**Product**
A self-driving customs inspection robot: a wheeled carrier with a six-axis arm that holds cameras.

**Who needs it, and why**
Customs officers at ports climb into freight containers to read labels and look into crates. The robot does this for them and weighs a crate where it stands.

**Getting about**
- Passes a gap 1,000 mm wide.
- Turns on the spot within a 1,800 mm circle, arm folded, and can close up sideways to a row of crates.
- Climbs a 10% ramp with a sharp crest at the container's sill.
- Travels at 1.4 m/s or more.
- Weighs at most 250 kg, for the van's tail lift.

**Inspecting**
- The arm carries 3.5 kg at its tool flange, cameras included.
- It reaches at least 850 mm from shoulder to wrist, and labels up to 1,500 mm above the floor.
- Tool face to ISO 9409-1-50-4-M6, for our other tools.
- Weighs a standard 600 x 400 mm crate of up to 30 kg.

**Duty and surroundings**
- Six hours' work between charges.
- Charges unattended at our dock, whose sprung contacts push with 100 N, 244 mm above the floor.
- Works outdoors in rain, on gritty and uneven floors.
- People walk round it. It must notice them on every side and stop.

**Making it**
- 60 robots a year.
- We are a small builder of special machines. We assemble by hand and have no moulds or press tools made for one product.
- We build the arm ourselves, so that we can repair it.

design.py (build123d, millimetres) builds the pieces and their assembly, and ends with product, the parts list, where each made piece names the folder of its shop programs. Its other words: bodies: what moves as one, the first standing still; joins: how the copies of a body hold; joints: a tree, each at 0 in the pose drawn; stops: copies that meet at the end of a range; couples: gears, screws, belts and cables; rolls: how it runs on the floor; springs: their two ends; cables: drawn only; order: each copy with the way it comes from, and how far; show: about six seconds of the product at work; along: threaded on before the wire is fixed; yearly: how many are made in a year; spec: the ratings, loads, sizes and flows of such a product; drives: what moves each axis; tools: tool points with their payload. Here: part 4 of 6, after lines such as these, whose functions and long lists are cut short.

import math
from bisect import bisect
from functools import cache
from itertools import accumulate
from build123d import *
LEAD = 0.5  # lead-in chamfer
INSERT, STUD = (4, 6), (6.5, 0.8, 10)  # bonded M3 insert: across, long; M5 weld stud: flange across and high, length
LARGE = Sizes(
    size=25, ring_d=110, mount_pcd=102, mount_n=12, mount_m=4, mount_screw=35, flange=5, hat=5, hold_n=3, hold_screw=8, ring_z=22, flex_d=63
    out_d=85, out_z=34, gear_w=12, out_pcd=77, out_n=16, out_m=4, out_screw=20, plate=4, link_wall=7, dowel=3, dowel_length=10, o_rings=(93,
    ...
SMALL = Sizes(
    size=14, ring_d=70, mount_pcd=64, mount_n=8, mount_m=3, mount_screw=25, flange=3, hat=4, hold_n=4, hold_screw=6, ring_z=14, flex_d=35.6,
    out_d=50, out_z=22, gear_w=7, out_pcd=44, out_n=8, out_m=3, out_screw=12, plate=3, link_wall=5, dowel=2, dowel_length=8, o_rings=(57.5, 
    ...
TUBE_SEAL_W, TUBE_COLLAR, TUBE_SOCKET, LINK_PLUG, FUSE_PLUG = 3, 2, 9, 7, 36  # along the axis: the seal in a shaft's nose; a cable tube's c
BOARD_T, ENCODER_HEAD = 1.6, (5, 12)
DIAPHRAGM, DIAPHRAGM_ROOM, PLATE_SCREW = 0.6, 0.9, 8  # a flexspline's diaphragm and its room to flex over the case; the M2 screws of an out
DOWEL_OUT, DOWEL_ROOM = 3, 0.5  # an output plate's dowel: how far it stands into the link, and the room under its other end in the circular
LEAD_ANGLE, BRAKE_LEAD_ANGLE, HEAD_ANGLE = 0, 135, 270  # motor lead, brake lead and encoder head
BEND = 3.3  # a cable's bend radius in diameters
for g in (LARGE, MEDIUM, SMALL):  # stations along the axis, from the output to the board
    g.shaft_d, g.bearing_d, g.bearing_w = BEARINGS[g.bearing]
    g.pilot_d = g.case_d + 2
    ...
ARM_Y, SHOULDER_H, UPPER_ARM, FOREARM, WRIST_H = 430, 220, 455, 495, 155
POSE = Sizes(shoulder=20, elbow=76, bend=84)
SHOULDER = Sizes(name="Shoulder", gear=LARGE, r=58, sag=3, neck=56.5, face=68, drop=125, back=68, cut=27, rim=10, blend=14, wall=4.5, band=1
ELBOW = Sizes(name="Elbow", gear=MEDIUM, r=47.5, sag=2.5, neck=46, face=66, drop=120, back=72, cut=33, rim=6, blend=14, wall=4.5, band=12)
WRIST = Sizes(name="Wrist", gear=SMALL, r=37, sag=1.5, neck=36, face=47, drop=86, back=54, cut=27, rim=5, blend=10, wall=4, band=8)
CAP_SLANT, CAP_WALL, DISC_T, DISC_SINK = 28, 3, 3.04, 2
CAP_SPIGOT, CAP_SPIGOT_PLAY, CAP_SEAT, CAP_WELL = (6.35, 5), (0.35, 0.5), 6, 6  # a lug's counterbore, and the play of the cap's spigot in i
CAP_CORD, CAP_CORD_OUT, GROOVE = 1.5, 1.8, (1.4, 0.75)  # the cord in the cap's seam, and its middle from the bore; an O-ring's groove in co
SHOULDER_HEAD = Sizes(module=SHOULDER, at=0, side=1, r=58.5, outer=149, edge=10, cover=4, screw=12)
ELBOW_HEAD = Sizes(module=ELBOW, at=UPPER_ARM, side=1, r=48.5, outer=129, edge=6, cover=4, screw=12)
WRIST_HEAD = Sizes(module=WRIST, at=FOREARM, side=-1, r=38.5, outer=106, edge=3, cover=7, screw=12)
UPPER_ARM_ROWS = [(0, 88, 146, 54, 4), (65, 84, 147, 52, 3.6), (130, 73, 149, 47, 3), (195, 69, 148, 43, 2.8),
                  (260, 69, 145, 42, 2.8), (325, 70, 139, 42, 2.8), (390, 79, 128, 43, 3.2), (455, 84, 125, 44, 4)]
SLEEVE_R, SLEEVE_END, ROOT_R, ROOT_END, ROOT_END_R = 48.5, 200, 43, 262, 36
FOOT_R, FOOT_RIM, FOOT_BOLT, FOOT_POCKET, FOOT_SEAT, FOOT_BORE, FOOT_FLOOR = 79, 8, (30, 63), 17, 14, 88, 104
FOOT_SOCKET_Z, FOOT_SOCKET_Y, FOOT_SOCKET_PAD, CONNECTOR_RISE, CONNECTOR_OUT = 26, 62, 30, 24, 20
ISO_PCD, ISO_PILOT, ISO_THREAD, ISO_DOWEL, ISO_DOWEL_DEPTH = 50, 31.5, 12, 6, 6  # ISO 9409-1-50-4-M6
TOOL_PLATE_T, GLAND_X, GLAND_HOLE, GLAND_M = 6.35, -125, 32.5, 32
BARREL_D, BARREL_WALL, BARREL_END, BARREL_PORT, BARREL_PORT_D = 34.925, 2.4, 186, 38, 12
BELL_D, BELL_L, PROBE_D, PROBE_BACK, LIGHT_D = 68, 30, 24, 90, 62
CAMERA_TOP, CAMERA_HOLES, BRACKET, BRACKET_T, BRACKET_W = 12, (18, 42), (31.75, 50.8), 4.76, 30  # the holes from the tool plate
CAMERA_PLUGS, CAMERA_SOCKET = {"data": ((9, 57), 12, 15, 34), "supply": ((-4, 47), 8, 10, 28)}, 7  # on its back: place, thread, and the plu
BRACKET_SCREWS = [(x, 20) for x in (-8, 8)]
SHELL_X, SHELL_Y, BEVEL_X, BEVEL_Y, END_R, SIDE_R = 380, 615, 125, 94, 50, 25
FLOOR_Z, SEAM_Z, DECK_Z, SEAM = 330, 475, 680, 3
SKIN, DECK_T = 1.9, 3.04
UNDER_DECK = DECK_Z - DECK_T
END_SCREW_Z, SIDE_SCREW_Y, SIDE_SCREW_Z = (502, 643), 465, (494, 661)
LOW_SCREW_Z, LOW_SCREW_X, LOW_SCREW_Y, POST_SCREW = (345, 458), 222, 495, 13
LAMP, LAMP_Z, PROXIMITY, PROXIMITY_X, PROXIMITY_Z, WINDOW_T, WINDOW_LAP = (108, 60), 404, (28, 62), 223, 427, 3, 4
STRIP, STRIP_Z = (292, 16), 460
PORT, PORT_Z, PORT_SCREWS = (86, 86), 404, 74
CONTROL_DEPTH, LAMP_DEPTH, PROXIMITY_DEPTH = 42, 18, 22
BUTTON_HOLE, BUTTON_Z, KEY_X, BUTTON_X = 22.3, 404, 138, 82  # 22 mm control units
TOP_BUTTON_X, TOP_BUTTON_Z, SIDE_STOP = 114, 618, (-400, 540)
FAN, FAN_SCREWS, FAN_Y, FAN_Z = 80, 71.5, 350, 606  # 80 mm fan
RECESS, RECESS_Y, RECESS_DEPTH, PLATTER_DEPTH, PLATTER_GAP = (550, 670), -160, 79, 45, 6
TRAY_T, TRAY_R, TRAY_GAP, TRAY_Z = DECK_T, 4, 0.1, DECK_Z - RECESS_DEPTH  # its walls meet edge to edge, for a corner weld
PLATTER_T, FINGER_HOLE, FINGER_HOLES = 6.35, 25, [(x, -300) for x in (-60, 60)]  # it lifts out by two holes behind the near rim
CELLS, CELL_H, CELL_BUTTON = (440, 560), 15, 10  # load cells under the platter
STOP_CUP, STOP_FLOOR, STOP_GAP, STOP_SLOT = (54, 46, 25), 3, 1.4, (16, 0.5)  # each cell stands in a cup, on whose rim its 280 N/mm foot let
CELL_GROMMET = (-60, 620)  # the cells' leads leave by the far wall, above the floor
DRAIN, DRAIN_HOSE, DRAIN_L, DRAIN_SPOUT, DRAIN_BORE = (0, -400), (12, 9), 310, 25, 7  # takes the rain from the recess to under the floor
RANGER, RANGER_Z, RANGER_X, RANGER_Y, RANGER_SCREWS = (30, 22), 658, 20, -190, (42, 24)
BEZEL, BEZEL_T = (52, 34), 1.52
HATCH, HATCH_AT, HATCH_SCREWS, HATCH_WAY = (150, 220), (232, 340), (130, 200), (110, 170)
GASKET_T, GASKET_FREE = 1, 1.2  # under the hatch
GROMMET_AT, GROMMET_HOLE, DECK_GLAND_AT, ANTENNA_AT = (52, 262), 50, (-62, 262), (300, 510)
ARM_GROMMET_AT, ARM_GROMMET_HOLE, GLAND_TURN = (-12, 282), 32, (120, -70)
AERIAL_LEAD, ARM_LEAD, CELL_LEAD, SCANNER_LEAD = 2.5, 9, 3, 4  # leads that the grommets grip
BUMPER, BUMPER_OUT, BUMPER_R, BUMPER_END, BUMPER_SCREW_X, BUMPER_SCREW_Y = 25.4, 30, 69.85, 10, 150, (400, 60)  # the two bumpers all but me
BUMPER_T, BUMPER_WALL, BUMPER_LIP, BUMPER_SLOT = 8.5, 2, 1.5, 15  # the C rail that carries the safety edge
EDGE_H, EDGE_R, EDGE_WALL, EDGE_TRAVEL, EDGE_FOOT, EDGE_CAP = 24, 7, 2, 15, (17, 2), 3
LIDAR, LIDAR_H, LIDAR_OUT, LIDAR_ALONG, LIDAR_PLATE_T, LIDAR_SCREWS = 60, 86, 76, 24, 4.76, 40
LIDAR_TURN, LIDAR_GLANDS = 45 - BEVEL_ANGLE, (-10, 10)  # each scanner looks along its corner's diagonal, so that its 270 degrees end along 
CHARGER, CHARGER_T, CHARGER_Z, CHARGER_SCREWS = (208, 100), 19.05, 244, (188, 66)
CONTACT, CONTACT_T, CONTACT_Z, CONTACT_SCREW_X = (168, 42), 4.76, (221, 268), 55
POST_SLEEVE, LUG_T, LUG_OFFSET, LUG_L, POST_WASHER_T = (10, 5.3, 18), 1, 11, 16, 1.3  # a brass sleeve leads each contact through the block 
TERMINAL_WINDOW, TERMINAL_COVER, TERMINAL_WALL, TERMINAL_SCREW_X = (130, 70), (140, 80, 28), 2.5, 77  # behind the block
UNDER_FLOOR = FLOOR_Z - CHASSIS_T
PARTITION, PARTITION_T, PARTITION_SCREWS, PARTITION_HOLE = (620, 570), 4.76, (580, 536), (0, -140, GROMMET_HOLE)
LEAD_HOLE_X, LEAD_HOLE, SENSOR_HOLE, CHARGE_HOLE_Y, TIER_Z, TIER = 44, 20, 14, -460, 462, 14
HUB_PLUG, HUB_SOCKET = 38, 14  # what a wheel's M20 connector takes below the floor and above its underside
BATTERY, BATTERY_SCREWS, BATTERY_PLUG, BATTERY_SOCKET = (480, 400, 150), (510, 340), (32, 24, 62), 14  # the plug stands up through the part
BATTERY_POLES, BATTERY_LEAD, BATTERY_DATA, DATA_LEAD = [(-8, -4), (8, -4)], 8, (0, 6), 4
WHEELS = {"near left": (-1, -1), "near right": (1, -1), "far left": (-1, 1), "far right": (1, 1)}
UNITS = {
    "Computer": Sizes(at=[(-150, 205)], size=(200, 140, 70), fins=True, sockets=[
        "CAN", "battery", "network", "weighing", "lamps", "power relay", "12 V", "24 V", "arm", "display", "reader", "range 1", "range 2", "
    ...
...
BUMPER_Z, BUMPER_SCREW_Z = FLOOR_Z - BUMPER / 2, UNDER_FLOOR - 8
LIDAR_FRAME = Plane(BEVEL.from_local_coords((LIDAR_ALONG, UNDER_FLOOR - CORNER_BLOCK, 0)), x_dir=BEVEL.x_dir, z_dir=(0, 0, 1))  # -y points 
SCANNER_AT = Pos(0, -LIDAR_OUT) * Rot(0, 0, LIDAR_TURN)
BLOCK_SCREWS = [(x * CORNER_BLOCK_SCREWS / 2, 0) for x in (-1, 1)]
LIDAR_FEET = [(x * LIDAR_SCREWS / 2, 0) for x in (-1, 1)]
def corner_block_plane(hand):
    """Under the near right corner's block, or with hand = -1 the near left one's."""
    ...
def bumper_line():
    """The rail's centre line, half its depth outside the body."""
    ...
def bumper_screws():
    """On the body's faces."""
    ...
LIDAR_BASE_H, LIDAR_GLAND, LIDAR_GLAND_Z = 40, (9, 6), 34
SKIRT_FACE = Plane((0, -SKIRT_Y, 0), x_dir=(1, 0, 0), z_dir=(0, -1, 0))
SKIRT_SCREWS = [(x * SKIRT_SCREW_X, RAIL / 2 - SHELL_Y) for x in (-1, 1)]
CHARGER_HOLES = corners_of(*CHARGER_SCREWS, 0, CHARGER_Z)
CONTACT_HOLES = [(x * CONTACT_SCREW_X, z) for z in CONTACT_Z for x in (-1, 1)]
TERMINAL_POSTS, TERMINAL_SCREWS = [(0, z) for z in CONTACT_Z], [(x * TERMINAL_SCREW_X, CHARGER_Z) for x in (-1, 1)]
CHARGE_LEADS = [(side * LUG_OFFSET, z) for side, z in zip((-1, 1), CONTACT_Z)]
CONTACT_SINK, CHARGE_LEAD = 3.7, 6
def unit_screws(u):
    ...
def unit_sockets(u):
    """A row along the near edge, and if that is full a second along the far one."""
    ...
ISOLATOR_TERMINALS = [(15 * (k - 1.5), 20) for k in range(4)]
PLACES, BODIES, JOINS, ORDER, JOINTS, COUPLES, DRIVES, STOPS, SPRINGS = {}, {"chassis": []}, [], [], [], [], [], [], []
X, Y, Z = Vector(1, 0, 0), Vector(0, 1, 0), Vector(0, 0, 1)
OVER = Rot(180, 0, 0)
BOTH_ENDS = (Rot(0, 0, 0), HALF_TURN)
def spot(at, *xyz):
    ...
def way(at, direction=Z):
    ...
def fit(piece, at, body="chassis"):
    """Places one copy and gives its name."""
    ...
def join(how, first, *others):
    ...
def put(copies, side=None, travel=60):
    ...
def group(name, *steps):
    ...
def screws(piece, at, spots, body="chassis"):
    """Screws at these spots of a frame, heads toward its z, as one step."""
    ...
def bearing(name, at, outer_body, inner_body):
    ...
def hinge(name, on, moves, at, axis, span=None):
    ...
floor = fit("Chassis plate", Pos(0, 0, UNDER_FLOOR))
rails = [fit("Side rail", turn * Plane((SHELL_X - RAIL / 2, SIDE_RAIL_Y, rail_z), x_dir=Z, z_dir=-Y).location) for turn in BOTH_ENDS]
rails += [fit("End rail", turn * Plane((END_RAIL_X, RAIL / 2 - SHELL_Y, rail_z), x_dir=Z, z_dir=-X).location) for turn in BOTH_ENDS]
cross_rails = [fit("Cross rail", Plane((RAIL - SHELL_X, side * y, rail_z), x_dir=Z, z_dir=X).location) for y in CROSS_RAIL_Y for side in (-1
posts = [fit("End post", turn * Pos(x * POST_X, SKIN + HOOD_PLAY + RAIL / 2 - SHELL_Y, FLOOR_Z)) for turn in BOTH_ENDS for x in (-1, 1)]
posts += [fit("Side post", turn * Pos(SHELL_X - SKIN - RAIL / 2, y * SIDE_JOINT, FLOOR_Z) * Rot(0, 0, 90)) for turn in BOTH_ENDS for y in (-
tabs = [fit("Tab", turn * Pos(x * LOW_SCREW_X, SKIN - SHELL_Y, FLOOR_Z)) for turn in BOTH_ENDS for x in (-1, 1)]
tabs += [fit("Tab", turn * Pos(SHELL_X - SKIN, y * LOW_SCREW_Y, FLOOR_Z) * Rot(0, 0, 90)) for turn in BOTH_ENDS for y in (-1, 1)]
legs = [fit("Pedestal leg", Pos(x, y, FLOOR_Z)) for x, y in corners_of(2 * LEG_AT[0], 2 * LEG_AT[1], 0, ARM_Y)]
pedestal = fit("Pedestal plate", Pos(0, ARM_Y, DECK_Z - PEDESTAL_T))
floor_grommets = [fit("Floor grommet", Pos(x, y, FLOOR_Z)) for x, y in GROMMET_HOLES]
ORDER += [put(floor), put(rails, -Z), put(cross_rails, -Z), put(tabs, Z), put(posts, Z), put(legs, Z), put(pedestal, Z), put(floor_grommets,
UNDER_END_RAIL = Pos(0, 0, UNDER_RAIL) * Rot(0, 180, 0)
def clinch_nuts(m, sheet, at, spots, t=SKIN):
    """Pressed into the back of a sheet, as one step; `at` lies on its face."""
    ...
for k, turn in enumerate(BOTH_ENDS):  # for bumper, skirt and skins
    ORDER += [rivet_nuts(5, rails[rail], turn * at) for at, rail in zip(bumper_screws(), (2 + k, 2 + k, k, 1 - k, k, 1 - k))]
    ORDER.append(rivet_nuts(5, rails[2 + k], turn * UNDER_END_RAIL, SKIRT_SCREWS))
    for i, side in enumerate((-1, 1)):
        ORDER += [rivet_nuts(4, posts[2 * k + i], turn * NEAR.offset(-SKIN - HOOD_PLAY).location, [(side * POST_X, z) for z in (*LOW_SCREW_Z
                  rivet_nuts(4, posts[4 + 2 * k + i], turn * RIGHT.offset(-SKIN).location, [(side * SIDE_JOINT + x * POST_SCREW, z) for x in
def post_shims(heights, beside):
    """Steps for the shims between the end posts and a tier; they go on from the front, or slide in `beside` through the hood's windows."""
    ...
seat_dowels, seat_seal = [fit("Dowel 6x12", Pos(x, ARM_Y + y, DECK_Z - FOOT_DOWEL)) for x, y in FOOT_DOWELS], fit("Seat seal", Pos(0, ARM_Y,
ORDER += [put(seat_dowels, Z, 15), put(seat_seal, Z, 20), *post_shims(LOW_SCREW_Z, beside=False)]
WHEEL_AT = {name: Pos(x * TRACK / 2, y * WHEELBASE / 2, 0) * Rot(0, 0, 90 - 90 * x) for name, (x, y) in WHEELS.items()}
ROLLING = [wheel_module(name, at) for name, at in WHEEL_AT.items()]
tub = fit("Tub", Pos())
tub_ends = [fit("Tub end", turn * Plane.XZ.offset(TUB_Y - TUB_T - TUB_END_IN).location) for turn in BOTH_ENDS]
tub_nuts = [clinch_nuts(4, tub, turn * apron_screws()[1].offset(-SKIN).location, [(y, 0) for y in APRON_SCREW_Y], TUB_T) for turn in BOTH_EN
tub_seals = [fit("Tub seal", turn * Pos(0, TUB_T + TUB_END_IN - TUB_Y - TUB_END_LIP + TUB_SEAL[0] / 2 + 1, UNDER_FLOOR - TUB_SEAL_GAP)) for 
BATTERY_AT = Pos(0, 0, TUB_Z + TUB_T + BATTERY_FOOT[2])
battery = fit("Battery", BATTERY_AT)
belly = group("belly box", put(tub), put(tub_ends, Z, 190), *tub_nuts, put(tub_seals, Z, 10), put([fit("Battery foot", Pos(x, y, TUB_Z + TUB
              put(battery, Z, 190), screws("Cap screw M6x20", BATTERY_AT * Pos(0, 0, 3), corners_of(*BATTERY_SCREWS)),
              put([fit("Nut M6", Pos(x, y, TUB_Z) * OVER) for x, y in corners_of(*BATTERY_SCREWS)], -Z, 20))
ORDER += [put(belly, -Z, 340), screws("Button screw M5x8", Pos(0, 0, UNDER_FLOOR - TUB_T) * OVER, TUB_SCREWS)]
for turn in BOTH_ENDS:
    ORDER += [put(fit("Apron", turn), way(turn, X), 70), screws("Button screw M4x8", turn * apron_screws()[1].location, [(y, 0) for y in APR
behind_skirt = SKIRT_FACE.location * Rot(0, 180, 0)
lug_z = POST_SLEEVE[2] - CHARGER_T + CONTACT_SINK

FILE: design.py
terminals = [behind_skirt * Pos(x, z, lug_z) * Rot(0, 0, turn) for (x, z), turn in zip(TERMINAL_POSTS, (180, 0))]  # screw, washer, lug, sleeve and contact clamp metal on metal
charger = group("charging skirt", put(fit("Near skirt", Pos())), put(fit("Charger block", SKIRT_FACE.location), -Y, 40), screws("Button screw M5x16", behind_skirt * Pos(0, 0, SKIN), CHARGER_HOLES),
                put([fit("Contact", SKIRT_FACE.location * Pos(0, z, CHARGER_T - CONTACT_SINK)) for z in CONTACT_Z], -Y, 20), screws("Cap screw M4x20", behind_skirt, CONTACT_HOLES),
                *(put([fit(piece, at * Pos(0, 0, z)) for at in terminals], Y, 25) for piece, z in (("Terminal sleeve", -POST_SLEEVE[2]), ("Charge lug", 0), ("Terminal washer", LUG_T))),
                screws("Cap screw M5x25", behind_skirt * Pos(0, 0, lug_z + LUG_T + POST_WASHER_T), TERMINAL_POSTS),
                put(fit("Terminal cover", behind_skirt * Pos(0, CHARGER_Z, SKIN)), Y, 30), screws("Button screw M4x12", behind_skirt * Pos(0, 0, SKIN + TERMINAL_WALL), TERMINAL_SCREWS))
for turn, skirt in zip(BOTH_ENDS, (charger, fit("Far skirt", HALF_TURN))):
    ORDER += [put(skirt, -Z, 60), screws("Button screw M5x16", turn * UNDER_END_RAIL * Pos(0, 0, SKIN), SKIRT_SCREWS)]

# ---- partition with the controllers
TOP_OF_PARTITION = FLOOR_Z + PARTITION_T


def socket(unit, name, copy=0):
    u = UNITS[unit]
    return (*(a + b for a, b in zip(u.at[copy], unit_sockets(u)[u.sockets.index(name)])), TOP_OF_PARTITION + u.size[2] + SOCKET_H)


partition, battery_grommet = fit("Partition", Pos(0, 0, FLOOR_Z)), fit("Battery grommet", Pos(*PARTITION_HOLE[:2], TOP_OF_PARTITION))
join("snap", partition, battery_grommet)
electrics = group("electrics", put(partition), put(battery_grommet, Z, 20),
                  put([fit(name, Pos(x, y, TOP_OF_PARTITION)) for name, u in UNITS.items() for x, y in u.at], Z, 20),
                  screws("Button screw M4x8", Pos(0, 0, TOP_OF_PARTITION + UNIT_EAR_T), [(x + i, y + j) for u in UNITS.values() for x, y in u.at for i, j in unit_screws(u)]))
ORDER += [put(electrics, Z, 360), screws("Button screw M5x10", Pos(0, 0, TOP_OF_PARTITION), corners_of(*PARTITION_SCREWS))]
PLUG_AT = BATTERY_AT * Pos(*PARTITION_HOLE[:2], BATTERY[2] - BATTERY_SOCKET)
battery_plug = fit("Battery plug", PLUG_AT)
join("press", battery, battery_plug)
TAP_FUSE_AT = Pos(socket("Contactor", "tap", 1))  # the tap is on the second contactor's inlet
tap_fuse = fit("Tap fuse", TAP_FUSE_AT)
join("press", "Contactor-2", tap_fuse)
ORDER += [put(battery_plug, Z, 70), put(tap_fuse, Z, 20)]


# ---- lower tier
def control(piece, at):
    """A control unit and its nut, as two steps; `at` lies on the panel's face."""
    side = Vector(way(at))
    return [put(fit(piece, at), side, 50), put(fit("Control nut", at * Pos(0, 0, -SKIN) * OVER), -side, 50)]


def glazed(skin, window, unit, at):
    """A window bonded onto a skin, and the lamp or sensor that is bonded behind it."""
    pane, behind, side = fit(window, at), fit(unit, at), Vector(way(at))
    join("glue", pane, skin, behind)
    return [put(pane, side, 20), put(behind, -side, 30)]


for turn in BOTH_ENDS:
    for piece, hand in (("Right corner", 1), ("Left corner", -1)):
        corner, side_wall = fit(piece, turn), turn * (RIGHT if hand > 0 else LEFT).location
        o, n = BEVEL.origin, BEVEL.z_dir
        bevel = turn * Plane((hand * o.X, o.Y, 0), x_dir=(BEVEL_X, hand * BEVEL_Y, 0), z_dir=(hand * n.X, n.Y, 0)).location
        grommets = [fit("Sensor grommet", bevel * Pos(*LIDAR_LEAD))] if hand > 0 else []
        join("snap", corner, *grommets)
        built = group(corner, put(corner), *(put(grommet, way(bevel), 20) for grommet in grommets), *glazed(corner, "Lamp window", "Lamp", bevel * Pos(0, LAMP_Z)),
                      *glazed(corner, "Proximity window", "Proximity sensor", turn * NEAR.location * Pos(hand * PROXIMITY_X, PROXIMITY_Z)))
        ORDER += [put(built, Z, 360), screws("Button screw M4x8", turn * NEAR.location, [(hand * LOW_SCREW_X, LOW_SCREW_Z[0])]),
                  screws("Button screw M4x8", side_wall, [(hand * CORNER_TAB_SCREW[0], CORNER_TAB_SCREW[1])]), screws("Button screw M4x12", side_wall, [(hand * y, z) for y, z in CORNER_POST_SCREWS])]
isolator_at = RIGHT.location * Pos(ISOLATOR_Y, BUTTON_Z)
service_plate, isolator_screws = fit("Service plate", RIGHT.offset(-SKIN).location), corners_of(*ISOLATOR_SCREWS)
service = group("service", put(service_plate), clinch_nuts(4, service_plate, isolator_at, isolator_screws), put(fit("Isolator", isolator_at), X, 70),
                screws("Button screw M4x10", isolator_at * Pos(0, 0, ISOLATOR_FLANGE[2]), isolator_screws),
                *control("Charge socket", RIGHT.location * Pos(CHARGE_SOCKET_Y, BUTTON_Z)), *control("Release button", RIGHT.location * Pos(RELEASE_Y, BUTTON_Z)))
for wall, plate in ((RIGHT, service), (LEFT, fit("Lower side", LEFT.offset(-SKIN).location))):
    ORDER += [put(plate, wall.z_dir, 70), screws("Button screw M4x12", wall.location, LOW_SIDE_SCREWS)]
face = NEAR.location
control_plate = fit("Control plate", face * Pos(0, 0, -SKIN))
CONTROLS = [("Key switch", -KEY_X), ("Red button", -BUTTON_X), ("Green metal button", BUTTON_X), ("Key switch", KEY_X)]
port = group("port", put(fit("Port plate", face * Pos(0, PORT_Z))), *control("Metal button", face * Pos(0, PORT_Z, SKIN)))
controls = group("controls", put(control_plate), clinch_nuts(3, control_plate, face, corners_of(PORT_SCREWS, PORT_SCREWS, 0, PORT_Z)), *glazed(control_plate, "Light strip", "LED strip", face * Pos(0, STRIP_Z)),
                 *(step for piece, x in CONTROLS for step in control(piece, face * Pos(x, BUTTON_Z))),
                 put(port, -Y, 50), screws("Button screw M3x6", face * Pos(0, PORT_Z, SKIN), corners_of(PORT_SCREWS, PORT_SCREWS)))
ORDER += [put(controls, -Y, 60), screws("Button screw M4x16", face, LOW_END_SCREWS), put(fit("Far plate", FAR.offset(-SKIN).location), Y, 30), screws("Button screw M4x16", FAR.location, LOW_END_SCREWS)]

# ---- bumpers and lidars
for turn in BOTH_ENDS:
    bumper, edge, lidar_frame = fit("Bumper", turn), fit("Safety edge", turn), turn * LIDAR_FRAME.location
    caps = [fit("Edge cap", turn * Plane((x, y, BUMPER_Z), x_dir=X * math.copysign(1, -x), z_dir=Y).location) for x, y in (bumper_line()[0], bumper_line()[-1])]
    join("snap", bumper, edge)
    join("glue", edge, *caps)
    ORDER += [put(bumper, way(turn, -Y), 650), *(screws("Button screw M5x16", turn * at, [(0, 0, BUMPER_WALL)]) for at in bumper_screws()), put(edge, way(turn, -Y), 650), put(caps, way(turn, Y), 10)]
    bare, loaded = (turn * corner_block_plane(hand).location for hand in (-1, 1))
    plate, scanner = fit("Lidar plate", lidar_frame), lidar_frame * SCANNER_AT
    lidar = group(plate, put(plate), put([fit(piece, scanner) for piece in ("Lidar base", "Lidar hood")], Z, 20), screws("Button screw M3x10", scanner * Pos(0, 0, -LIDAR_PLATE_T) * OVER, LIDAR_FEET))
    ORDER += [put(fit("Corner block", bare), -Z, 30), screws("Button screw M5x25", bare * OVER, BLOCK_SCREWS),
              put(fit("Corner block", loaded), -Z, 30), put(lidar, -Z, 100), screws("Button screw M5x30", loaded * Pos(0, 0, -LIDAR_PLATE_T) * OVER, BLOCK_SCREWS)]

# ---- hood: upper tier, deck and recess
ON_DECK = Pos(0, 0, DECK_Z)
deck, shells, tray = fit("Deck", Pos(0, 0, UNDER_DECK)), [fit("Upper shell", turn) for turn in BOTH_ENDS], fit("Tray", Pos())
join("weld", deck, *shells, tray)  # TIG, seams dressed
join("weld", *shells)
studs, spout = [fit("Weld stud M5", Pos(x, y, TRAY_Z)) for x, y in corners_of(*CELLS, 0, RECESS_Y)], fit("Drain spout", Pos(*DRAIN, TRAY_Z - TRAY_T))
join("weld", tray, spout, *studs)  # TIG round the spout; the studs by capacitor discharge, which leaves the floor tight
steps = [put(deck), put(group("tray", put(tray), put(studs, Z, 20), put(spout, -Z, 20)), -Z, 30), put(shells[0], -Z, 30), put(shells[1], -Z, 220)]
steps += [clinch_nuts(4, shell, turn * RIGHT.location, SIDE_SCREWS) for turn, shell in zip(BOTH_ENDS, shells)]
CELL_AT, seam_seal, tray_grommet = Pos(0, RECESS_Y, TRAY_Z + STOP_FLOOR), fit("Seam seal", Pos()), fit("Cell grommet", CELL_GROMMET_PLANE.location)
cups = [fit("Overload stop", CELL_AT * Pos(x, y) * Rot(0, 0, 180 * (x > 0))) for x, y in corners_of(*CELLS)]
cells = [fit("Load cell", CELL_AT * Pos(x, y)) for x, y in corners_of(*CELLS)]
join("snap", tray, tray_grommet)
join("glue", seam_seal, *shells)
steps += [clinch_nuts(4, deck, ON_DECK, corners_of(*HATCH_SCREWS, *HATCH_AT), DECK_T), put(seam_seal, -Z, 20), put(tray_grommet, -Y, 20), put(cups, Z, 80), put(cells, Z, 80)]
for wall in ranger_planes():
    steps += [put(fit("Range sensor", wall.location), -wall.z_dir, 20), put(fit("Sensor bezel", wall.location), wall.z_dir, 20), screws("Button screw M3x10", wall.offset(BEZEL_T).location, corners_of(*RANGER_SCREWS))]
grommets, aerial = [fit("Grommet", ON_DECK * Pos(*GROMMET_AT)), fit("Small grommet", ON_DECK * Pos(*ARM_GROMMET_AT))], fit("Aerial", ON_DECK * Pos(*ANTENNA_AT))
DECK_GLAND = ON_DECK * Pos(*DECK_GLAND_AT) * Rot(0, 0, GLAND_TURN[0])
join("snap", deck, *grommets)
join("glue", deck, aerial)  # its adhesive foot
steps += [put(grommets, Z, 20), put(aerial, Z, 20), put(fit("Hose gland", DECK_GLAND), Z, 30), put(fit("Gland nut", Pos(*DECK_GLAND_AT, UNDER_DECK) * OVER), -Z, 30),
          put(fit("Hatch gasket", ON_DECK * Pos(*HATCH_AT)), Z, 20), put(fit("Hatch", ON_DECK * Pos(*HATCH_AT, GASKET_T)), Z, 20),
          screws("Button screw M4x10", ON_DECK * Pos(*HATCH_AT, GASKET_T + SKIN), corners_of(*HATCH_SCREWS))]
hood = group("hood", *steps)
drain_hose = fit("Drain hose", Pos(*DRAIN, TRAY_Z - TRAY_T - 6 - DRAIN_L))
join("press", spout, drain_hose)
feet = [fit("Load foot", CELL_AT * Pos(x, y)) for x, y in corners_of(*CELLS)]
for foot, cell in zip(feet, cells):
    join("rests", foot, cell)
scale_top = group("platter", put(fit("Platter", CELL_AT * Pos(0, 0, PLATTER_UP))), put(feet, -Z, 20), screws("Sunk screw M4x12", CELL_AT * Pos(0, 0, PLATTER_UP + PLATTER_T), corners_of(*CELLS)))
ORDER += [put(hood, Z, 230), *post_shims(END_SCREW_Z, beside=True), put(drain_hose, -Z, DRAIN_L), put(scale_top, Z, 75)]


# ---- panels of the upper tier
def fan(wall):
    at = wall.location * Pos(*FAN_SPOT)
    return [put(fit("Fan", at), -wall.z_dir, 20), put(fit("Fan guard", at * Pos(0, 0, SKIN)), wall.z_dir, 20), screws("Button screw M4x16", at * Pos(0, 0, SKIN + 3), corners_of(FAN_SCREWS, FAN_SCREWS))]


display_at, reader_at = LEFT.location * Pos(*DISPLAY_SPOT), LEFT.location * Pos(*READER_SPOT)
PANELS = [
    (NEAR, END_SCREWS, 16, group("near panel", put(fit("Near panel", NEAR.location)), *control("Green button", NEAR.location * Pos(-TOP_BUTTON_X, TOP_BUTTON_Z, SKIN)),
                             *control("Stop button", NEAR.location * Pos(TOP_BUTTON_X, TOP_BUTTON_Z, SKIN)))),
    (FAR, END_SCREWS, 16, fit("Far panel", FAR.location)),
    (LEFT, SIDE_SCREWS, 8, group("left panel", put(fit("Left panel", LEFT.location)), *fan(LEFT),
                              put(fit("Display", display_at * Pos(0, 0, SKIN)), -X, 40), screws("Button screw M3x6", display_at * OVER, corners_of(*DISPLAY_SCREWS)),
                              put(fit("Reader", reader_at * Pos(0, 0, SKIN)), -X, 20), screws("Button screw M3x8", reader_at * OVER, READER_SCREWS))),
    (RIGHT, SIDE_SCREWS, 8, group("right panel", put(fit("Right panel", RIGHT.location)), *fan(RIGHT), *control("Stop button", RIGHT.location * Pos(*SIDE_STOP, SKIN))))]
for wall, holes, length, panel in PANELS:
    ORDER += [put(panel, wall.z_dir, 60), screws(f"Panel screw M4x{length}", wall.offset(SKIN).location, holes)]

# ---- arm: the frames of its links in the pose drawn (z along the link, x along the bending axes)
SHOULDER_AT = Pos(0, ARM_Y, DECK_Z + SHOULDER_H)
UPPER_AT = SHOULDER_AT * Rot(POSE.shoulder, 0, 0)
FORE_AT = UPPER_AT * Pos(0, 0, UPPER_ARM) * Rot(POSE.elbow, 0, 0)
HAND_AT = FORE_AT * Pos(0, 0, FOREARM) * Rot(POSE.bend, 0, 0)
ELBOW_AT, WRIST_AT, TOOL_AT = FORE_AT * OVER, HAND_AT * Rot(0, 180, 0), HAND_AT * Pos(0, 0, WRIST_H)
LINK = Plane((0, 0, 0), x_dir=Z, z_dir=Y).location  # from a cast link's own axes
JOINT_AT, OUTPUT_AT, GEAR_OF, SOCKET_OF = {}, {}, {}, {}


def arm_joint(name, g, at, turned, housing, output):
    """One joint cartridge, built aside from its case outward; `turned` is the frame of its output. Gives the group, the motor and the gear set."""
    rotor, front, back, s = f"{name} rotor", Vector(way(at)), -Vector(way(at)), g.size
    own = "small" if g is SMALL else "large"  # parts that the two larger joints share
    case, shield, shaft = fit(f"Motor case {s}", at, housing), fit(f"End shield {s}", at, housing), fit(f"Rotor shaft {s}", at, rotor)
    stator, magnets = fit(f"Stator {s}", at, housing), fit(f"Rotor {s}", at * Pos(0, 0, g.stator_z - g.stator_l + 3), rotor)
    front_bearing, rear_bearing = bearing(g.bearing, at * Pos(0, 0, g.front_z), housing, rotor), bearing(g.bearing, at * Pos(0, 0, g.rear_z), housing, rotor)
    tube_bearing = bearing(g.tube_bearing, at * Pos(0, 0, g.shaft_z), rotor, output)
    seal, washer = fit(f"Shaft seal {own}", at * Pos(0, 0, g.nose_z - g.seal_w - LEAD), housing), fit(f"Wave washer {own}", at * Pos(0, 0, g.rear_z - 1), housing)
    brake = [fit(f"Brake {own}", at * Pos(0, 0, g.shield_z), housing), fit(f"Brake hub {own}", at * Pos(0, 0, g.shield_z), rotor)]
    motor_ring, output_ring = fit(f"Motor encoder {own}", at * Pos(0, 0, g.shaft_z), rotor), fit(f"Output encoder {own}", at * Pos(0, 0, g.tube_z), output)
    flex, cam, spline = fit(f"Flexspline {s}", at, housing), fit(f"Wave generator {s}", at, rotor), fit(f"Circular spline {s}", turned, output)
    reducer = [flex, cam, spline, fit(f"Crossed roller outer {s}", at, housing), fit(f"Crossed roller inner {s}", at, output)]
    plate, tube, dowel = fit(f"Output plate {s}", turned, output), fit(f"Cable tube {s}", at, output), fit(f"Dowel {g.dowel}x{g.dowel_length}", turned * Pos(g.out_pcd / 2, 0, g.seat_z + DOWEL_OUT - g.dowel_length), output)
    tube_seal = fit(f"Tube seal {own}", at * Pos(0, 0, g.out_z - 1 - TUBE_SEAL_W), rotor)
    flange_ring = fit(f"Flange O-ring {s}", at * Pos(0, 0, GROOVE[1] * g.cord) * OVER, housing)
    face_ring = fit(f"Output O-ring {s}", at * Pos(0, 0, g.out_z - GROOVE[1] * g.cord), output)
    board_at = at * Pos(0, 0, g.board_z) * OVER
    board, head = fit(f"Drive board {own}", board_at, housing), fit(f"Encoder head {own}", at * Pos(0, 0, g.board_z), housing)
    sleeve = fit(f"Lead sleeve {own}", at * Pos(*polar(g.lead_r, LEAD_ANGLE), g.shield_z), housing)
    join("glue", case, stator, front_bearing[0])  # retaining compound, as on shaft and tube
    join("glue", shaft, magnets, motor_ring, tube_bearing[0], brake[1], cam)  # the cam centres itself in the screwed-down reducer while its bond cures
    join("glue", tube, plate, output_ring)  # the tube slides in its bearing, which so takes no thrust
    join("glue", shield, sleeve)
    join("press", case, seal)
    join("press", shaft, front_bearing[1], rear_bearing[1], tube_seal)
    join("press", plate, dowel)  # on the bench, over a hollow anvil; it slips into the reducer, whose rollers so take no press force
    join("solder", board, head)
    shaft_unit = group(f"{name} shaft", put(shaft), put(magnets, back, 70), put(rear_bearing, back, 40), put(tube_seal, front, 10))
    gear_unit = group(f"{name} gear", put(reducer), put(flange_ring, back, 5), put(face_ring, front, 5))
    shield_unit = group(f"{name} shield", put(shield), put(sleeve, front, 15), put(washer, front, 15))
    output_steps = [put(plate), put(dowel, front, 15), put(tube, front, g.seat_z - g.tube_z + 5)]
    if name == "tool":
        blank_plug = fit("Cable tube plug", turned * Pos(0, 0, g.socket_z), output)
        join("press", tube, blank_plug)
        output_steps.append(put(blank_plug, front, 15))
    else:
        SOCKET_OF[name] = fit(f"Tube socket {own}", turned * Pos(0, 0, g.socket_z), output)
        join("glue", tube, SOCKET_OF[name])
        output_steps.append(put(SOCKET_OF[name], front, 15))
    output_unit = group(f"{name} output", *output_steps)
    board_unit = group(f"{name} board", put(board), put(head, front, 20))
    built = group(
        f"{name} joint", put(case), put(front_bearing, back, 50), put(stator, back, 40), put(shaft_unit, back, 80), put(shield_unit, back, 35),
        screws(f"Cap screw M{g.tie_m}x{g.tie_screw}", at * Pos(0, 0, g.shield_z) * OVER, circle_of(g.tie_pcd, start=0), housing), put(seal, front, 35), put(brake, back, 25),
        put([fit(f"Spacer M3x{g.spacer}", at * Pos(x, y, g.shield_z - g.ear) * OVER, housing) for x, y in circle_of(g.spacer_pcd)], back, 25),
        put(motor_ring, back, 20), put(tube_bearing, back, 20), put(gear_unit, front, 40), screws(f"Sunk screw M2x{g.hold_screw}", at * Pos(0, 0, -g.flange) * OVER, hold_screws(g), housing),
        put(output_unit, front, g.seat_z - g.tube_z + 5), screws(f"Sunk screw M2x{PLATE_SCREW}", turned * Pos(0, 0, g.seat_z), plate_screws(g), output),
        put(output_ring, back, 20), put(board_unit, back, 20), screws("Button screw M3x6", board_at * Pos(0, 0, BOARD_T), circle_of(g.spacer_pcd), housing))
    hinge(rotor, housing, rotor, at, front)
    JOINT_AT[name], OUTPUT_AT[name], GEAR_OF[name] = at, turned, g
    return built, [stator, magnets], (cam, flex, spline)


def module(m, at, body, head_at, barrel, neck):
    """A housing with its two joints and its cap; head_at is the frame of the link's head on its barrel.
    barrel and neck: (joint, body on its output, +1 if that body is the moving one, the joint's axis, its range)."""
    g, housing = m.gear, fit(f"{m.name} housing", at, body)
    steps = [put(housing)]
    for (name, output, sense, axis, span), mouth, turned in zip((neck, barrel), mouths(m)[::-1], (None, head_at)):
        joint_at = at * mouth.offset(g.flange).location
        front = Vector(way(joint_at))
        built, motor, (cam, flex, spline) = arm_joint(name, g, joint_at, joint_at if turned is None else turned, body, output)
        dowel = fit(f"Dowel {g.dowel}x{g.dowel_length}", joint_at * Pos(g.mount_pcd / 2, 0, -g.dowel_length - 0.5), body)
        join("press", housing, dowel)
        steps += [put(dowel, front, 15), put(built, front, 160), screws(f"Cap screw M{g.mount_m}x{g.mount_screw}", joint_at * Pos(0, 0, g.ring_z), mount_screws(g), body)]
        hinge(name, *(body, output)[::sense], joint_at * Pos(0, 0, g.ring_z / 2), axis, span)
        COUPLES.append({"follows": f"{name} rotor", "drive": name, "ratio": g.ratio * sense * round(front.dot(Vector(axis))), "between": [cam, spline if sense > 0 else flex], "unit": True})
        DRIVES.append({"joint": name, "by": motor, "rated": g.rated, "peak": g.peak, "speed": g.speed, "brake": True})
    end = at * cap_end(m).offset(-DISC_SINK).location
    seam = at * cap_plane(m).offset(GROOVE[1] * CAP_CORD).location
    shell, inserts = fit(f"{m.name} cap", at, body), [fit("Insert M3", end * Pos(x, y, -INSERT[1]), body) for x, y in circle_of(g.spacer_pcd)]
    join("glue", shell, *inserts)
    cap = group(f"{m.name} cap with its seal", put(shell), put(inserts, way(end), 15), put(fit(f"{m.name} cap seal", seam, body), way(end, -Z), 60))
    steps += [put(cap, way(end), 90), put([fit("Sealing screw M3x16", at * seat.offset(CAP_SEAT).location, body) for seat in cap_screws(m)], way(end), m.back + 10),
              put(fit(f"End disc {g.size}", end, body), way(end), 15), screws("Sunk screw M3x8", end * Pos(0, 0, DISC_T), circle_of(g.spacer_pcd), body)]
    return steps


def output_screws(name, body):
    g = GEAR_OF[name]
    step = screws(f"Cap screw M{g.out_m}x{g.out_screw}", OUTPUT_AT[name] * Pos(0, 0, g.seat_z + g.link_wall), out_screws(g), body)
    return {**step, "travel": 70}


def link_plug(name, piece, body):
    """A link's harness is laid in its link beforehand, and plugged onto the joint through the hatch or the open end."""
    at = OUTPUT_AT[name] * Pos(0, 0, GEAR_OF[name].socket_z + TUBE_SOCKET)
    plug = fit(piece, at, body)
    join("press", SOCKET_OF[name], plug)
    return put(plug, way(at), 45)


def head_cover(h, link_at, body):
    g, at = h.module.gear, link_at * head_plane(h).offset(head_top(h)).location
    disc_at = at * Pos(0, 0, h.cover - DISC_SINK)
    return [put(fit(f"{h.module.name} cover", at, body), way(at), 15), put(fit(f"End disc {g.size}", disc_at, body), way(at), 15),
            screws(f"Sunk screw M3x{h.screw}", disc_at * Pos(0, 0, DISC_T), circle_of(g.spacer_pcd), body)]


def swing(limit, drawn):
    """A joint's range. The controller keeps the arm clear of the carrier."""
    return [-limit - drawn, limit - drawn]


# The outer hose limits the turning axes, each to less than a turn, so their single-turn encoders always know the place. The hose lies round the base, which has more room one way.
# It slides in its three eyes, and has 490 of slack over the shortest course with bends of 90. At their limits the tool draws 280 of that, the bend 210, the elbow 100, the twist 70
# and the base 25: each axis has its whole range, bend and tool together too, and the controller keeps the sum within the slack.
BASE_RANGE, HOSE_LIMIT = [-100, 240], 170
steps = module(SHOULDER, SHOULDER_AT, "shoulder", UPPER_AT * LINK * head_plane(SHOULDER_HEAD).location,
               ("shoulder", "upper arm", 1, X, swing(135, POSE.shoulder)), ("base", "chassis", -1, Z, BASE_RANGE))
CONNECTOR_AT = JOINT_AT["base"] * foot_socket_plane().location
shoulder_unit = group("shoulder module", *steps, put(fit("Foot", JOINT_AT["base"]), -Z, 40), output_screws("base", "chassis"),
                      put(fit("Foot connector", CONNECTOR_AT), -Y, 20), link_plug("base", "Link plug large", "chassis"))
ORDER.append(put(shoulder_unit, Z, 40))
ORDER += [{"put": [fit("Cap screw M8x30", ON_DECK * Pos(x, y, FOOT_SEAT))], "path": [[0, 0, 40], [0, 2 * (y - ARM_Y), 0]]} for x, y in FOOT_BOLTS]
upper_arm = fit("Upper arm", UPPER_AT * LINK, "upper arm")
ORDER += [put(upper_arm, X, 45), output_screws("shoulder", "upper arm"), link_plug("shoulder", "Link plug large", "upper arm"), *head_cover(SHOULDER_HEAD, UPPER_AT * LINK, "upper arm")]

elbow_unit = group("elbow module", *module(ELBOW, ELBOW_AT, "elbow", UPPER_AT * LINK * head_plane(ELBOW_HEAD).location,
                                           ("elbow", "upper arm", -1, X, swing(153, POSE.elbow)), ("twist", "forearm", 1, way(FORE_AT), swing(HOSE_LIMIT, 0))))
ORDER += [put(elbow_unit, -X, 45), output_screws("elbow", "upper arm"), link_plug("elbow", "Link plug large", "upper arm"), *head_cover(ELBOW_HEAD, UPPER_AT * LINK, "upper arm")]
sleeve, forearm = fit("Forearm sleeve", JOINT_AT["twist"], "forearm"), fit("Forearm", FORE_AT * LINK, "forearm")
forearm_plug = fit("Forearm plug", FORE_AT * Pos(0, 0, ROOT_END), "forearm")
join("snap", forearm, forearm_plug)
ORDER += [put(sleeve, way(FORE_AT), 40), output_screws("twist", "forearm"), link_plug("twist", "Fuse plug", "forearm"), put(forearm, way(FORE_AT), 30),
          *(screws("Sunk screw M4x12", FORE_AT * at, [(0, 0)], "forearm") for at in spigot_screws()), put(forearm_plug, way(FORE_AT), 20)]

wrist_unit = group("wrist module", *module(WRIST, WRIST_AT, "wrist", FORE_AT * LINK * head_plane(WRIST_HEAD).location,
                                           ("bend", "forearm", -1, X, swing(HOSE_LIMIT, POSE.bend)), ("tool", "flange", 1, way(HAND_AT), swing(HOSE_LIMIT, 0))))
flange = fit("Tool flange", JOINT_AT["tool"], "flange")
ORDER += [put(wrist_unit, X, 40), output_screws("bend", "forearm"), link_plug("bend", "Link plug small", "forearm"), *head_cover(WRIST_HEAD, FORE_AT * LINK, "forearm"),
          put(flange, way(HAND_AT), 30), output_screws("tool", "flange")]

# ---- tool
down = Vector(way(TOOL_AT))
iso_dowel = fit("Dowel 6x12", TOOL_AT * Pos(ISO_PCD / 2, 0, -6), "flange")
join("press", flange, iso_dowel)
GLAND_AT = TOOL_AT * Pos(GLAND_X, 0, 0) * OVER * Rot(0, 0, GLAND_TURN[1])

probe = [fit("Probe camera", TOOL_AT, "flange"), fit("Ring light", TOOL_AT * Pos(0, 0, BARREL_END + BELL_L - 3), "flange")]
join("glue", *probe)  # by the camera's maker
bracket_at, barrel, port_grommet = TOOL_AT * BRACKET_AT * Pos(0, 0, TOOL_PLATE_T), fit("Barrel", TOOL_AT, "flange"), fit("Port grommet", TOOL_AT, "flange")
join("snap", barrel, port_grommet)
label_camera = group("label camera", put(fit("Camera bracket", bracket_at, "flange")), put(fit("Label camera", TOOL_AT, "flange"), way(TOOL_AT, X), 20),
                     *(screws("Button screw M3x10", TOOL_AT * p.location, [(0, 0)], "flange") for p in camera_screws()))
ORDER += [put(iso_dowel, down, 15), put(fit("Tool plate", TOOL_AT, "flange"), down, 20), put(fit("Barrel collar", TOOL_AT, "flange"), down, 20),
          {**screws("Cap screw M6x20", TOOL_AT * Pos(0, 0, BARREL_START), circle_of(ISO_PCD), "flange"), "travel": 60},
          put(label_camera, down, 25), screws("Button screw M4x10", bracket_at * Pos(0, 0, BRACKET_T), BRACKET_SCREWS, "flange"),
          put([fit(f"Camera {kind} plug", TOOL_AT * Pos(*place, CAMERA_TOP) * OVER, "flange") for kind, (place, *_) in CAMERA_PLUGS.items()], -down, 12),
          put(fit("Hose gland", GLAND_AT, "flange"), -down, 25), put(fit("Gland nut", TOOL_AT * Pos(GLAND_X, 0, TOOL_PLATE_T), "flange"), down, 20), put(barrel, down, 25), put(port_grommet, way(TOOL_AT, -X), 15)]
probe_unit = group("probe", put(fit("Bell", TOOL_AT, "flange")), put(probe, down, 135), screws("Set screw M4x8", TOOL_AT * PROBE_SCREW.offset(8).location, [(0, 0)], "flange"))
ORDER += [put(probe_unit, down, 110), *(screws("Button screw M3x6", TOOL_AT * p.location, [(0, 0)], "flange") for p in barrel_screws())]

# ---- hose holders
arm_strap, neck_strap = fit("Arm strap", UPPER_AT * LINK, "upper arm"), fit("Neck strap", ELBOW_AT, "elbow")
arm_eye, neck_eye = fit("Arm eye", UPPER_AT * LINK, "upper arm"), fit("Neck eye", ELBOW_AT, "elbow")
join("tie", arm_strap, upper_arm)  # both straps are drawn tight and close by hook and loop
join("tie", neck_strap, "Elbow housing-1")
HOLDER_AT = WRIST_AT * wrist_holder_plane().location
ORDER += [{"put": [arm_strap], "in_place": "tied"}, put(arm_eye, way(UPPER_AT * LINK), 40), {"put": [neck_strap], "in_place": "tied"}, put(neck_eye, way(ELBOW_AT, -Y), 40),
          put(fit("Wrist holder", WRIST_AT, "wrist"), way(HOLDER_AT), 20),
          {**screws("Cap screw M4x10", HOLDER_AT * Pos(0, 0, 6), [(0, 0)], "wrist"), "travel": 65}]


# ---------------------------------------------------------------- cables
CABLES = []


def course(d, *runs, bend=BEND):
    """Runs of (body, frame, corner, corner, ...); each corner is rounded to `bend` diameters, or as much as its straights allow."""
    bodies, corners = zip(*((body, Vector(spot(at, *p))) for body, at, *points in runs for p in points))
    legs = [b - a for a, b in zip(corners, corners[1:])]
    ways = [leg.normalized() for leg in legs]
    turns = [0, *(a.get_angle(b) for a, b in zip(ways, ways[1:])), 0]
    shares = [math.tan(math.radians(turn / 2)) for turn in turns]
    through = [(bodies[0], corners[0], ways[0])]
    for k in range(1, len(legs)):
        if turns[k] < 0.1:
            through.append((bodies[k], corners[k], ways[k]))
            continue
        r = min(bend * d, *(legs[i].length / (shares[i] + shares[i + 1]) for i in (k - 1, k)))
        start, inward, steps = corners[k] - ways[k - 1] * (r * shares[k]), (ways[k] - ways[k - 1] * ways[k].dot(ways[k - 1])).normalized(), math.ceil(turns[k] / 46)
        for c, s in (polar(1, turns[k] * i / steps) for i in range(steps + 1)):
            through.append((bodies[k], start + ways[k - 1] * (r * s) + inward * (r - r * c), ways[k - 1] * c + inward * s))
    through.append((bodies[-1], corners[-1], ways[-1]))
    return [p for p, after in zip(through, through[1:]) if (after[1] - p[1]).length > 0.5] + through[-1:]


def lay(d, through, finish="black rubber"):
    CABLES.append({"d": d, "finish": finish, "through": [[body, [round(v, 2) for v in p], [round(v, 4) for v in heading]] for body, p, heading in through]})


def cable(d, *runs, finish="black rubber"):
    lay(d, course(d, *runs), finish)


def on_chassis(*points, at=Pos()):
    return ("chassis", at, *points)


def drop(to, tier):
    """The end of a lead that comes over its socket in one of the wiring tiers above the controllers."""
    return on_chassis((*to[:2], TIER_Z + tier * TIER), to)


def jumper(d, start, end, tier, finish="black rubber"):
    cable(d, on_chassis(start, (*start[:2], TIER_Z + tier * TIER)), drop(end, tier), finish=finish)


RED, BLUE, GREY, YELLOW = "red rubber", "blue rubber", "grey rubber", "yellow rubber"


def from_wall(d, at, depth, via, to, tier, finish=GREY):
    """From the back of a unit in a wall, straight in, then by way of these places in plan to its socket."""
    inside = spot(at, 0, 0, -depth - 4 * d - 14)
    z = TIER_Z + tier * TIER
    cable(d, on_chassis(spot(at, 0, 0, -depth), inside, *((x, y, z) for x, y in via)), drop(to, tier), finish=finish)


# ---- supply
for k, (pole, finish) in enumerate((("plus", RED), ("minus", "black rubber"))):
    for terminal, to, tier in ((k, spot(PLUG_AT, *BATTERY_POLES[k], 0), 1), (3 - k, socket("Fuse block", pole), 2)):
        at = isolator_at * Pos(*ISOLATOR_TERMINALS[terminal])
        from_wall(BATTERY_LEAD, at, SKIN + ISOLATOR[2], [spot(at, 0, 0, -SKIN - ISOLATOR[2] - 46)[:2]], to, tier + 2 * k, finish)
    x, z = CHARGE_LEADS[k]
    below = (math.copysign(3.2, -x), CHARGE_HOLE_Y)
    cable(CHARGE_LEAD, on_chassis((x, z, lug_z + LUG_L), (x, z, 60), at=behind_skirt), on_chassis((*below, z), (*below, TIER_Z + 2 * TIER), (7 * below[0], DRAIN[1], TIER_Z + 2 * TIER)),
          drop(socket("Charge relay", pole), 2), finish=finish)
jumper(9, socket("Charge relay", "battery"), socket("Fuse block", "charge relay"), 5)
from_wall(9, PLACES["Charge socket"][0], CONTROL_DEPTH, [(SHELL_X - CONTROL_DEPTH - 50, CHARGE_SOCKET_Y)], socket("Fuse block", "charge socket"), 0, "black rubber")
jumper(8, socket("Fuse block", "drives plus"), socket("Contactor", "in"), 0, RED)
jumper(8, socket("Contactor", "out"), socket("Contactor", "in", 1), 0, RED)
jumper(8, socket("Contactor", "out", 1), socket("Bus block", "plus"), 0, RED)
jumper(8, socket("Fuse block", "drives minus"), socket("Bus block", "minus"), 2)
jumper(3, spot(TAP_FUSE_AT, 0, 0, TAP_FUSE_H), socket("Precharge relay", "in"), 1, RED)
jumper(3, socket("Precharge relay", "out"), socket("Bus block", "precharge"), 1, RED)
jumper(9, socket("Bus block", "arm"), socket("Arm controller", "48 V"), 3)
jumper(6, socket("Fuse block", "power relay"), socket("Power relay", "in"), 1)
jumper(6, socket("Power relay", "out"), socket("Converter 24 V", "48 V"), 1)
for tier, (outlet, unit) in enumerate((("12 V", "Converter 12 V"), ("computer", "Computer"), ("safety", "Safety controller"), ("lamps", "Lamp driver"), ("network", "Network switch"), ("arm", "Arm controller"))):
    jumper(5, socket("Converter 24 V", outlet), socket(unit, "24 V"), tier)
jumper(4, socket("Converter 12 V", "router"), socket("Router", "12 V"), 4)
jumper(4, socket("Converter 12 V", "computer"), socket("Computer", "12 V"), 5)

# ---- wheels: each drive has its 48 V, the CAN line and the 24 V for logic and brakes in and out, a steering motor and a hub motor
bus, logic = socket("Computer", "CAN"), socket("Safety controller", "wheels")
for name in ("far left", "near left", "near right", "far right"):
    copy, at, top = list(WHEELS).index(name), WHEEL_AT[name], STEER_TOP + GEARBOX_H + SOCKET_H
    jumper(7, socket("Bus block", name), socket("Wheel drive", "48 V", copy), 1 + copy)
    jumper(4, bus, socket("Wheel drive", "CAN in", copy), 0, BLUE)
    jumper(5, logic, socket("Wheel drive", "24 V in", copy), 1)
    bus, logic, steering = (socket("Wheel drive", outlet, copy) for outlet in ("CAN out", "24 V out", "steering"))
    cable(6, on_chassis((0, 0, top), (0, 0, top + 21), at=at), on_chassis((*steering[:2], top + 21), steering), finish=GREY)
    hole, clip = LEAD_HOLE_X - TRACK / 2, -LEG_X - BLOCK_T / 2 - CLIP_POST[0] - CLIP_OUT  # from the clip on, a loop behind the skirt takes up steering and springing
    arch, middle = CLIP_Z + CLIP_EYE + 4 + BEND * HUB_LEAD, ((clip + hole) / 2, LOOP_ASIDE)
    cable(HUB_LEAD, (f"{name} carrier", at, (-AXLE_END, 0, TYRE_D / 2), (clip, 0, TYRE_D / 2), (clip, 0, arch), (*middle, arch)),
          on_chassis((*middle, LOOP_Z), (hole, 0, LOOP_Z), (hole, 0, UNDER_FLOOR - HUB_PLUG), at=at))
    cable(HUB_LEAD, on_chassis((hole, 0, UNDER_FLOOR + HUB_SOCKET), (hole, 0, TIER_Z + 4 * TIER), at=at), on_chassis((WHEELS[name][0] * LEAD_HOLE_X, WHEELS[name][1] * 290, TIER_Z + 4 * TIER)),
          drop(socket("Wheel drive", "hub", copy), 4))

# ---- data and the stop circuit
for tier, (outlet, unit) in enumerate((("computer", "Computer"), ("router", "Router"), ("safety", "Safety controller"))):
    jumper(5, socket("Network switch", outlet), socket(unit, "network"), tier, BLUE)
for tier, (outlet, unit) in enumerate((("arm", "Arm controller"), ("weighing", "Weighing transmitter"), ("lamps", "Lamp driver"), ("power relay", "Power relay"))):
    jumper(4, socket("Computer", outlet), socket(unit, "computer"), tier, BLUE)
jumper(5, socket("Safety controller", "arm"), socket("Arm controller", "safety"), 3, YELLOW)
jumper(DATA_LEAD, spot(PLUG_AT, *BATTERY_DATA, 0), socket("Computer", "battery"), 6, BLUE)
for copy in range(2):
    jumper(3, socket("Contactor", "mirror", copy), socket("Safety controller", f"mirror {copy + 1}"), 4, YELLOW)
for outlet, unit, copy in (("contactor 1", "Contactor", 0), ("contactor 2", "Contactor", 1), ("precharge", "Precharge relay", 0), ("charge relay", "Charge relay", 0)):
    jumper(4, socket("Safety controller", outlet), socket(unit, "coil", copy), 3, YELLOW)
for piece, copy, to in (("Key switch", 0, socket("Safety controller", "key 1")), ("Red button", 0, socket("Safety controller", "halt")), ("Green button", 0, socket("Safety controller", "start")),
                        ("Stop button", 0, socket("Safety controller", "near stop")), ("Green metal button", 0, socket("Safety controller", "reset")),
                        ("Key switch", 1, socket("Safety controller", "key 2")), ("Metal button", 0, socket("Power relay", "button"))):
    x, _, z = spot(PLACES[piece][copy], 0, 0, 0)
    from_wall(4, PLACES[piece][copy], CONTROL_DEPTH, [(x, -500), (x / 3 or 20, -420), (x / 3 or 20, -330)], to, 5 + (z > SEAM_Z), YELLOW)
from_wall(4, PLACES["Stop button"][1], CONTROL_DEPTH, [(240, -300)], socket("Safety controller", "side stop"), 6, YELLOW)
from_wall(4, PLACES["Release button"][0], CONTROL_DEPTH, [(SHELL_X - CONTROL_DEPTH - 30, RELEASE_Y)], socket("Safety controller", "release"), 6, YELLOW)
CORES = [(-3, RED), (3, "black rubber")]  # a lamp's two wires share a plug
for aside, finish in CORES:
    from_wall(2, PLACES["LED strip"][0] * Pos(aside, 0), 4, [(aside, -500), (aside - 20, -400)], spot(Pos(*socket("Lamp driver", "strip")), aside, 0, 0), 7, finish)
for piece, depth, tier, d, unit, inlet, cores in (("Lamp", LAMP_DEPTH, 3, 2, "Lamp driver", "lamp", CORES), ("Proximity sensor", PROXIMITY_DEPTH, 4, 3, "Safety controller", "proximity", [(0, GREY)])):
    for k, at in enumerate(PLACES[piece], 1):
        x, y = (math.copysign(1, v) for v in spot(at, 0, 0, 0)[:2])
        for aside, finish in cores:
            from_wall(d, at * Pos(aside, 0), depth, [(x * 170 + aside, y * 510), (x * 150 + aside, y * 300)], spot(Pos(*socket(unit, f"{inlet} {k}")), aside, 0, 0), tier, finish)
for k, at in enumerate(PLACES["Fan"], 1):
    from_wall(3, at * Pos(-FAN / 3, 4 - FAN / 2), 25, [], socket("Lamp driver", f"fan {k}"), 7)
from_wall(5, PLACES["Display"][0], 28, [], socket("Computer", "display"), 7)
from_wall(4, PLACES["Reader"][0], 0, [], socket("Computer", "reader"), 8)
for k, at in enumerate(PLACES["Range sensor"], 1):
    x, y, z = spot(at, 0, 0, -45)
    cable(3, on_chassis(spot(at, 0, 0, -21), (x, y, z), (x, y, TIER_Z + 8 * TIER)), drop(socket("Computer", f"range {k}"), 8), finish=GREY)
for k, turn in enumerate(BOTH_ENDS, 1):  # a lidar's safety outputs with its supply, its Ethernet, and the safety edge's lead
    rise, back, nose = LIDAR_LEAD[1] - FLOOR_Z + BUMPER, LIDAR / 2 + LIDAR_GLAND[1], EDGE_R - BUMPER_OUT
    starts = [[spot(SCANNER_AT, x, y, LIDAR_GLAND_Z) for y in (back, back + 8)] for x in LIDAR_GLANDS[::-1]] + [[(-40, nose, (BUMPER + EDGE_H) / 2), (-40, nose, rise - 3), (0, nose, rise - 3)]]
    ends = [socket("Safety controller", f"lidar {k}"), socket("Network switch", f"lidar {k}"), socket("Safety controller", f"edge {k}")]
    for start, (x, z), to in zip(starts, SCANNER_LEADS, ends):
        cable(SCANNER_LEAD, on_chassis(*start, (x, -12, rise + z), (x, 45, rise + z), at=turn * LIDAR_FRAME.location),
              on_chassis((160 + x, -510, LIDAR_LEAD[1] + 20 + z), (160 + x, -330, TIER_Z + 6 * TIER + z), at=turn), drop(to, 6))
for k, ((x, y), (u, v)) in enumerate(zip(corners_of(*CELLS), CELL_LEADS), 1):  # under the platter and out through the tray's far wall
    side, behind = math.copysign(1, x), -26 - 2 * v
    cable(CELL_LEAD, on_chassis((x - 22 * side, y, 5), (x - 60 * side, y, 5), (x - 100 * side, y, 16 + v), at=CELL_AT),
          on_chassis((u, v, 30), (u, v, behind), (u, TIER_Z + 7 * TIER - CELL_GROMMET[1], behind), at=CELL_GROMMET_PLANE.location), drop(socket("Weighing transmitter", f"cell {k}"), 7), finish=GREY)
cable(AERIAL_LEAD, on_chassis((ANTENNA_AT[0] - 9, ANTENNA_AT[1] - 12, 4), (245, 450, 5), (166, 360, 5), (GROMMET_AT[0] + 40, GROMMET_AT[1] + 30, 6), (*GROMMET_AT, 12), (*GROMMET_AT, TIER_Z + 8 * TIER - DECK_Z), at=ON_DECK),
      drop(socket("Router", "aerial"), 8), finish=GREY)

# ---- arm: supply, rescue rail and bus run from board to board. Each joint has its own PTFE-covered wires, which are threaded through its tube on the bench
# and whose length takes up the twist; each link has a harness that plugs onto the tubes' sockets
outlet, (x, y) = spot(CONNECTOR_AT, CONNECTOR_OUT, 0, CONNECTOR_RISE), ARM_GROMMET_AT
cable(ARM_LEAD, on_chassis(outlet, (outlet[0] + 31, *outlet[1:]), (outlet[0] + 31, y, outlet[2] + 6), (x, y, outlet[2] + 8), (x, y, TIER_Z + 5 * TIER)), drop(socket("Arm controller", "arm"), 5))
HOUSING_OF = {"base": "shoulder", "shoulder": "shoulder", "elbow": "elbow", "twist": "elbow", "bend": "wrist", "tool": "wrist"}


def plug_outlet(name, toward):
    """Where a harness leaves its angled plug, and a little way on."""
    g = GEAR_OF[name]
    return [(*polar(r, toward), g.socket_z + TUBE_SOCKET + LINK_PLUG / 2) for r in (g.tube_d / 2 + 1, g.tube_d / 2 + 18)]


def backward(runs):
    return [(body, at, *points[::-1]) for body, at, *points in runs[::-1]]


def along(rows, places):
    """Points on the middle of a cast link."""
    return [(x, (y0 + y1) / 2, 0) for x, y0, y1, _, _ in rows if x in places]


for name, output in (("base", "chassis"), ("shoulder", "upper arm"), ("elbow", "upper arm"), ("twist", "forearm"), ("bend", "forearm")):  # from a joint's board round into its tube, to the socket
    g = GEAR_OF[name]
    x, z = g.tube_plug[0], g.board_z - BOARD_T - g.tube_plug[1]
    cable(g.trunk, (HOUSING_OF[name], JOINT_AT[name], (x, 0, z), (0, 0, z), (0, 0, g.shield_z)), (output, JOINT_AT[name], (0, 0, g.socket_z)))
cable(LARGE.trunk, on_chassis(*plug_outlet("base", 90), at=JOINT_AT["base"]), on_chassis((0, 0, -20), (0, 0, -2), at=CONNECTOR_AT))
cable(LARGE.trunk, ("upper arm", OUTPUT_AT["shoulder"], *plug_outlet("shoulder", 0)), ("upper arm", UPPER_AT * LINK, (65, 126, 0), *along(UPPER_ARM_ROWS, (130, 260, 325)), (UPPER_ARM - 60, 113, 0)),
      ("upper arm", OUTPUT_AT["elbow"], *plug_outlet("elbow", 180)[::-1]))
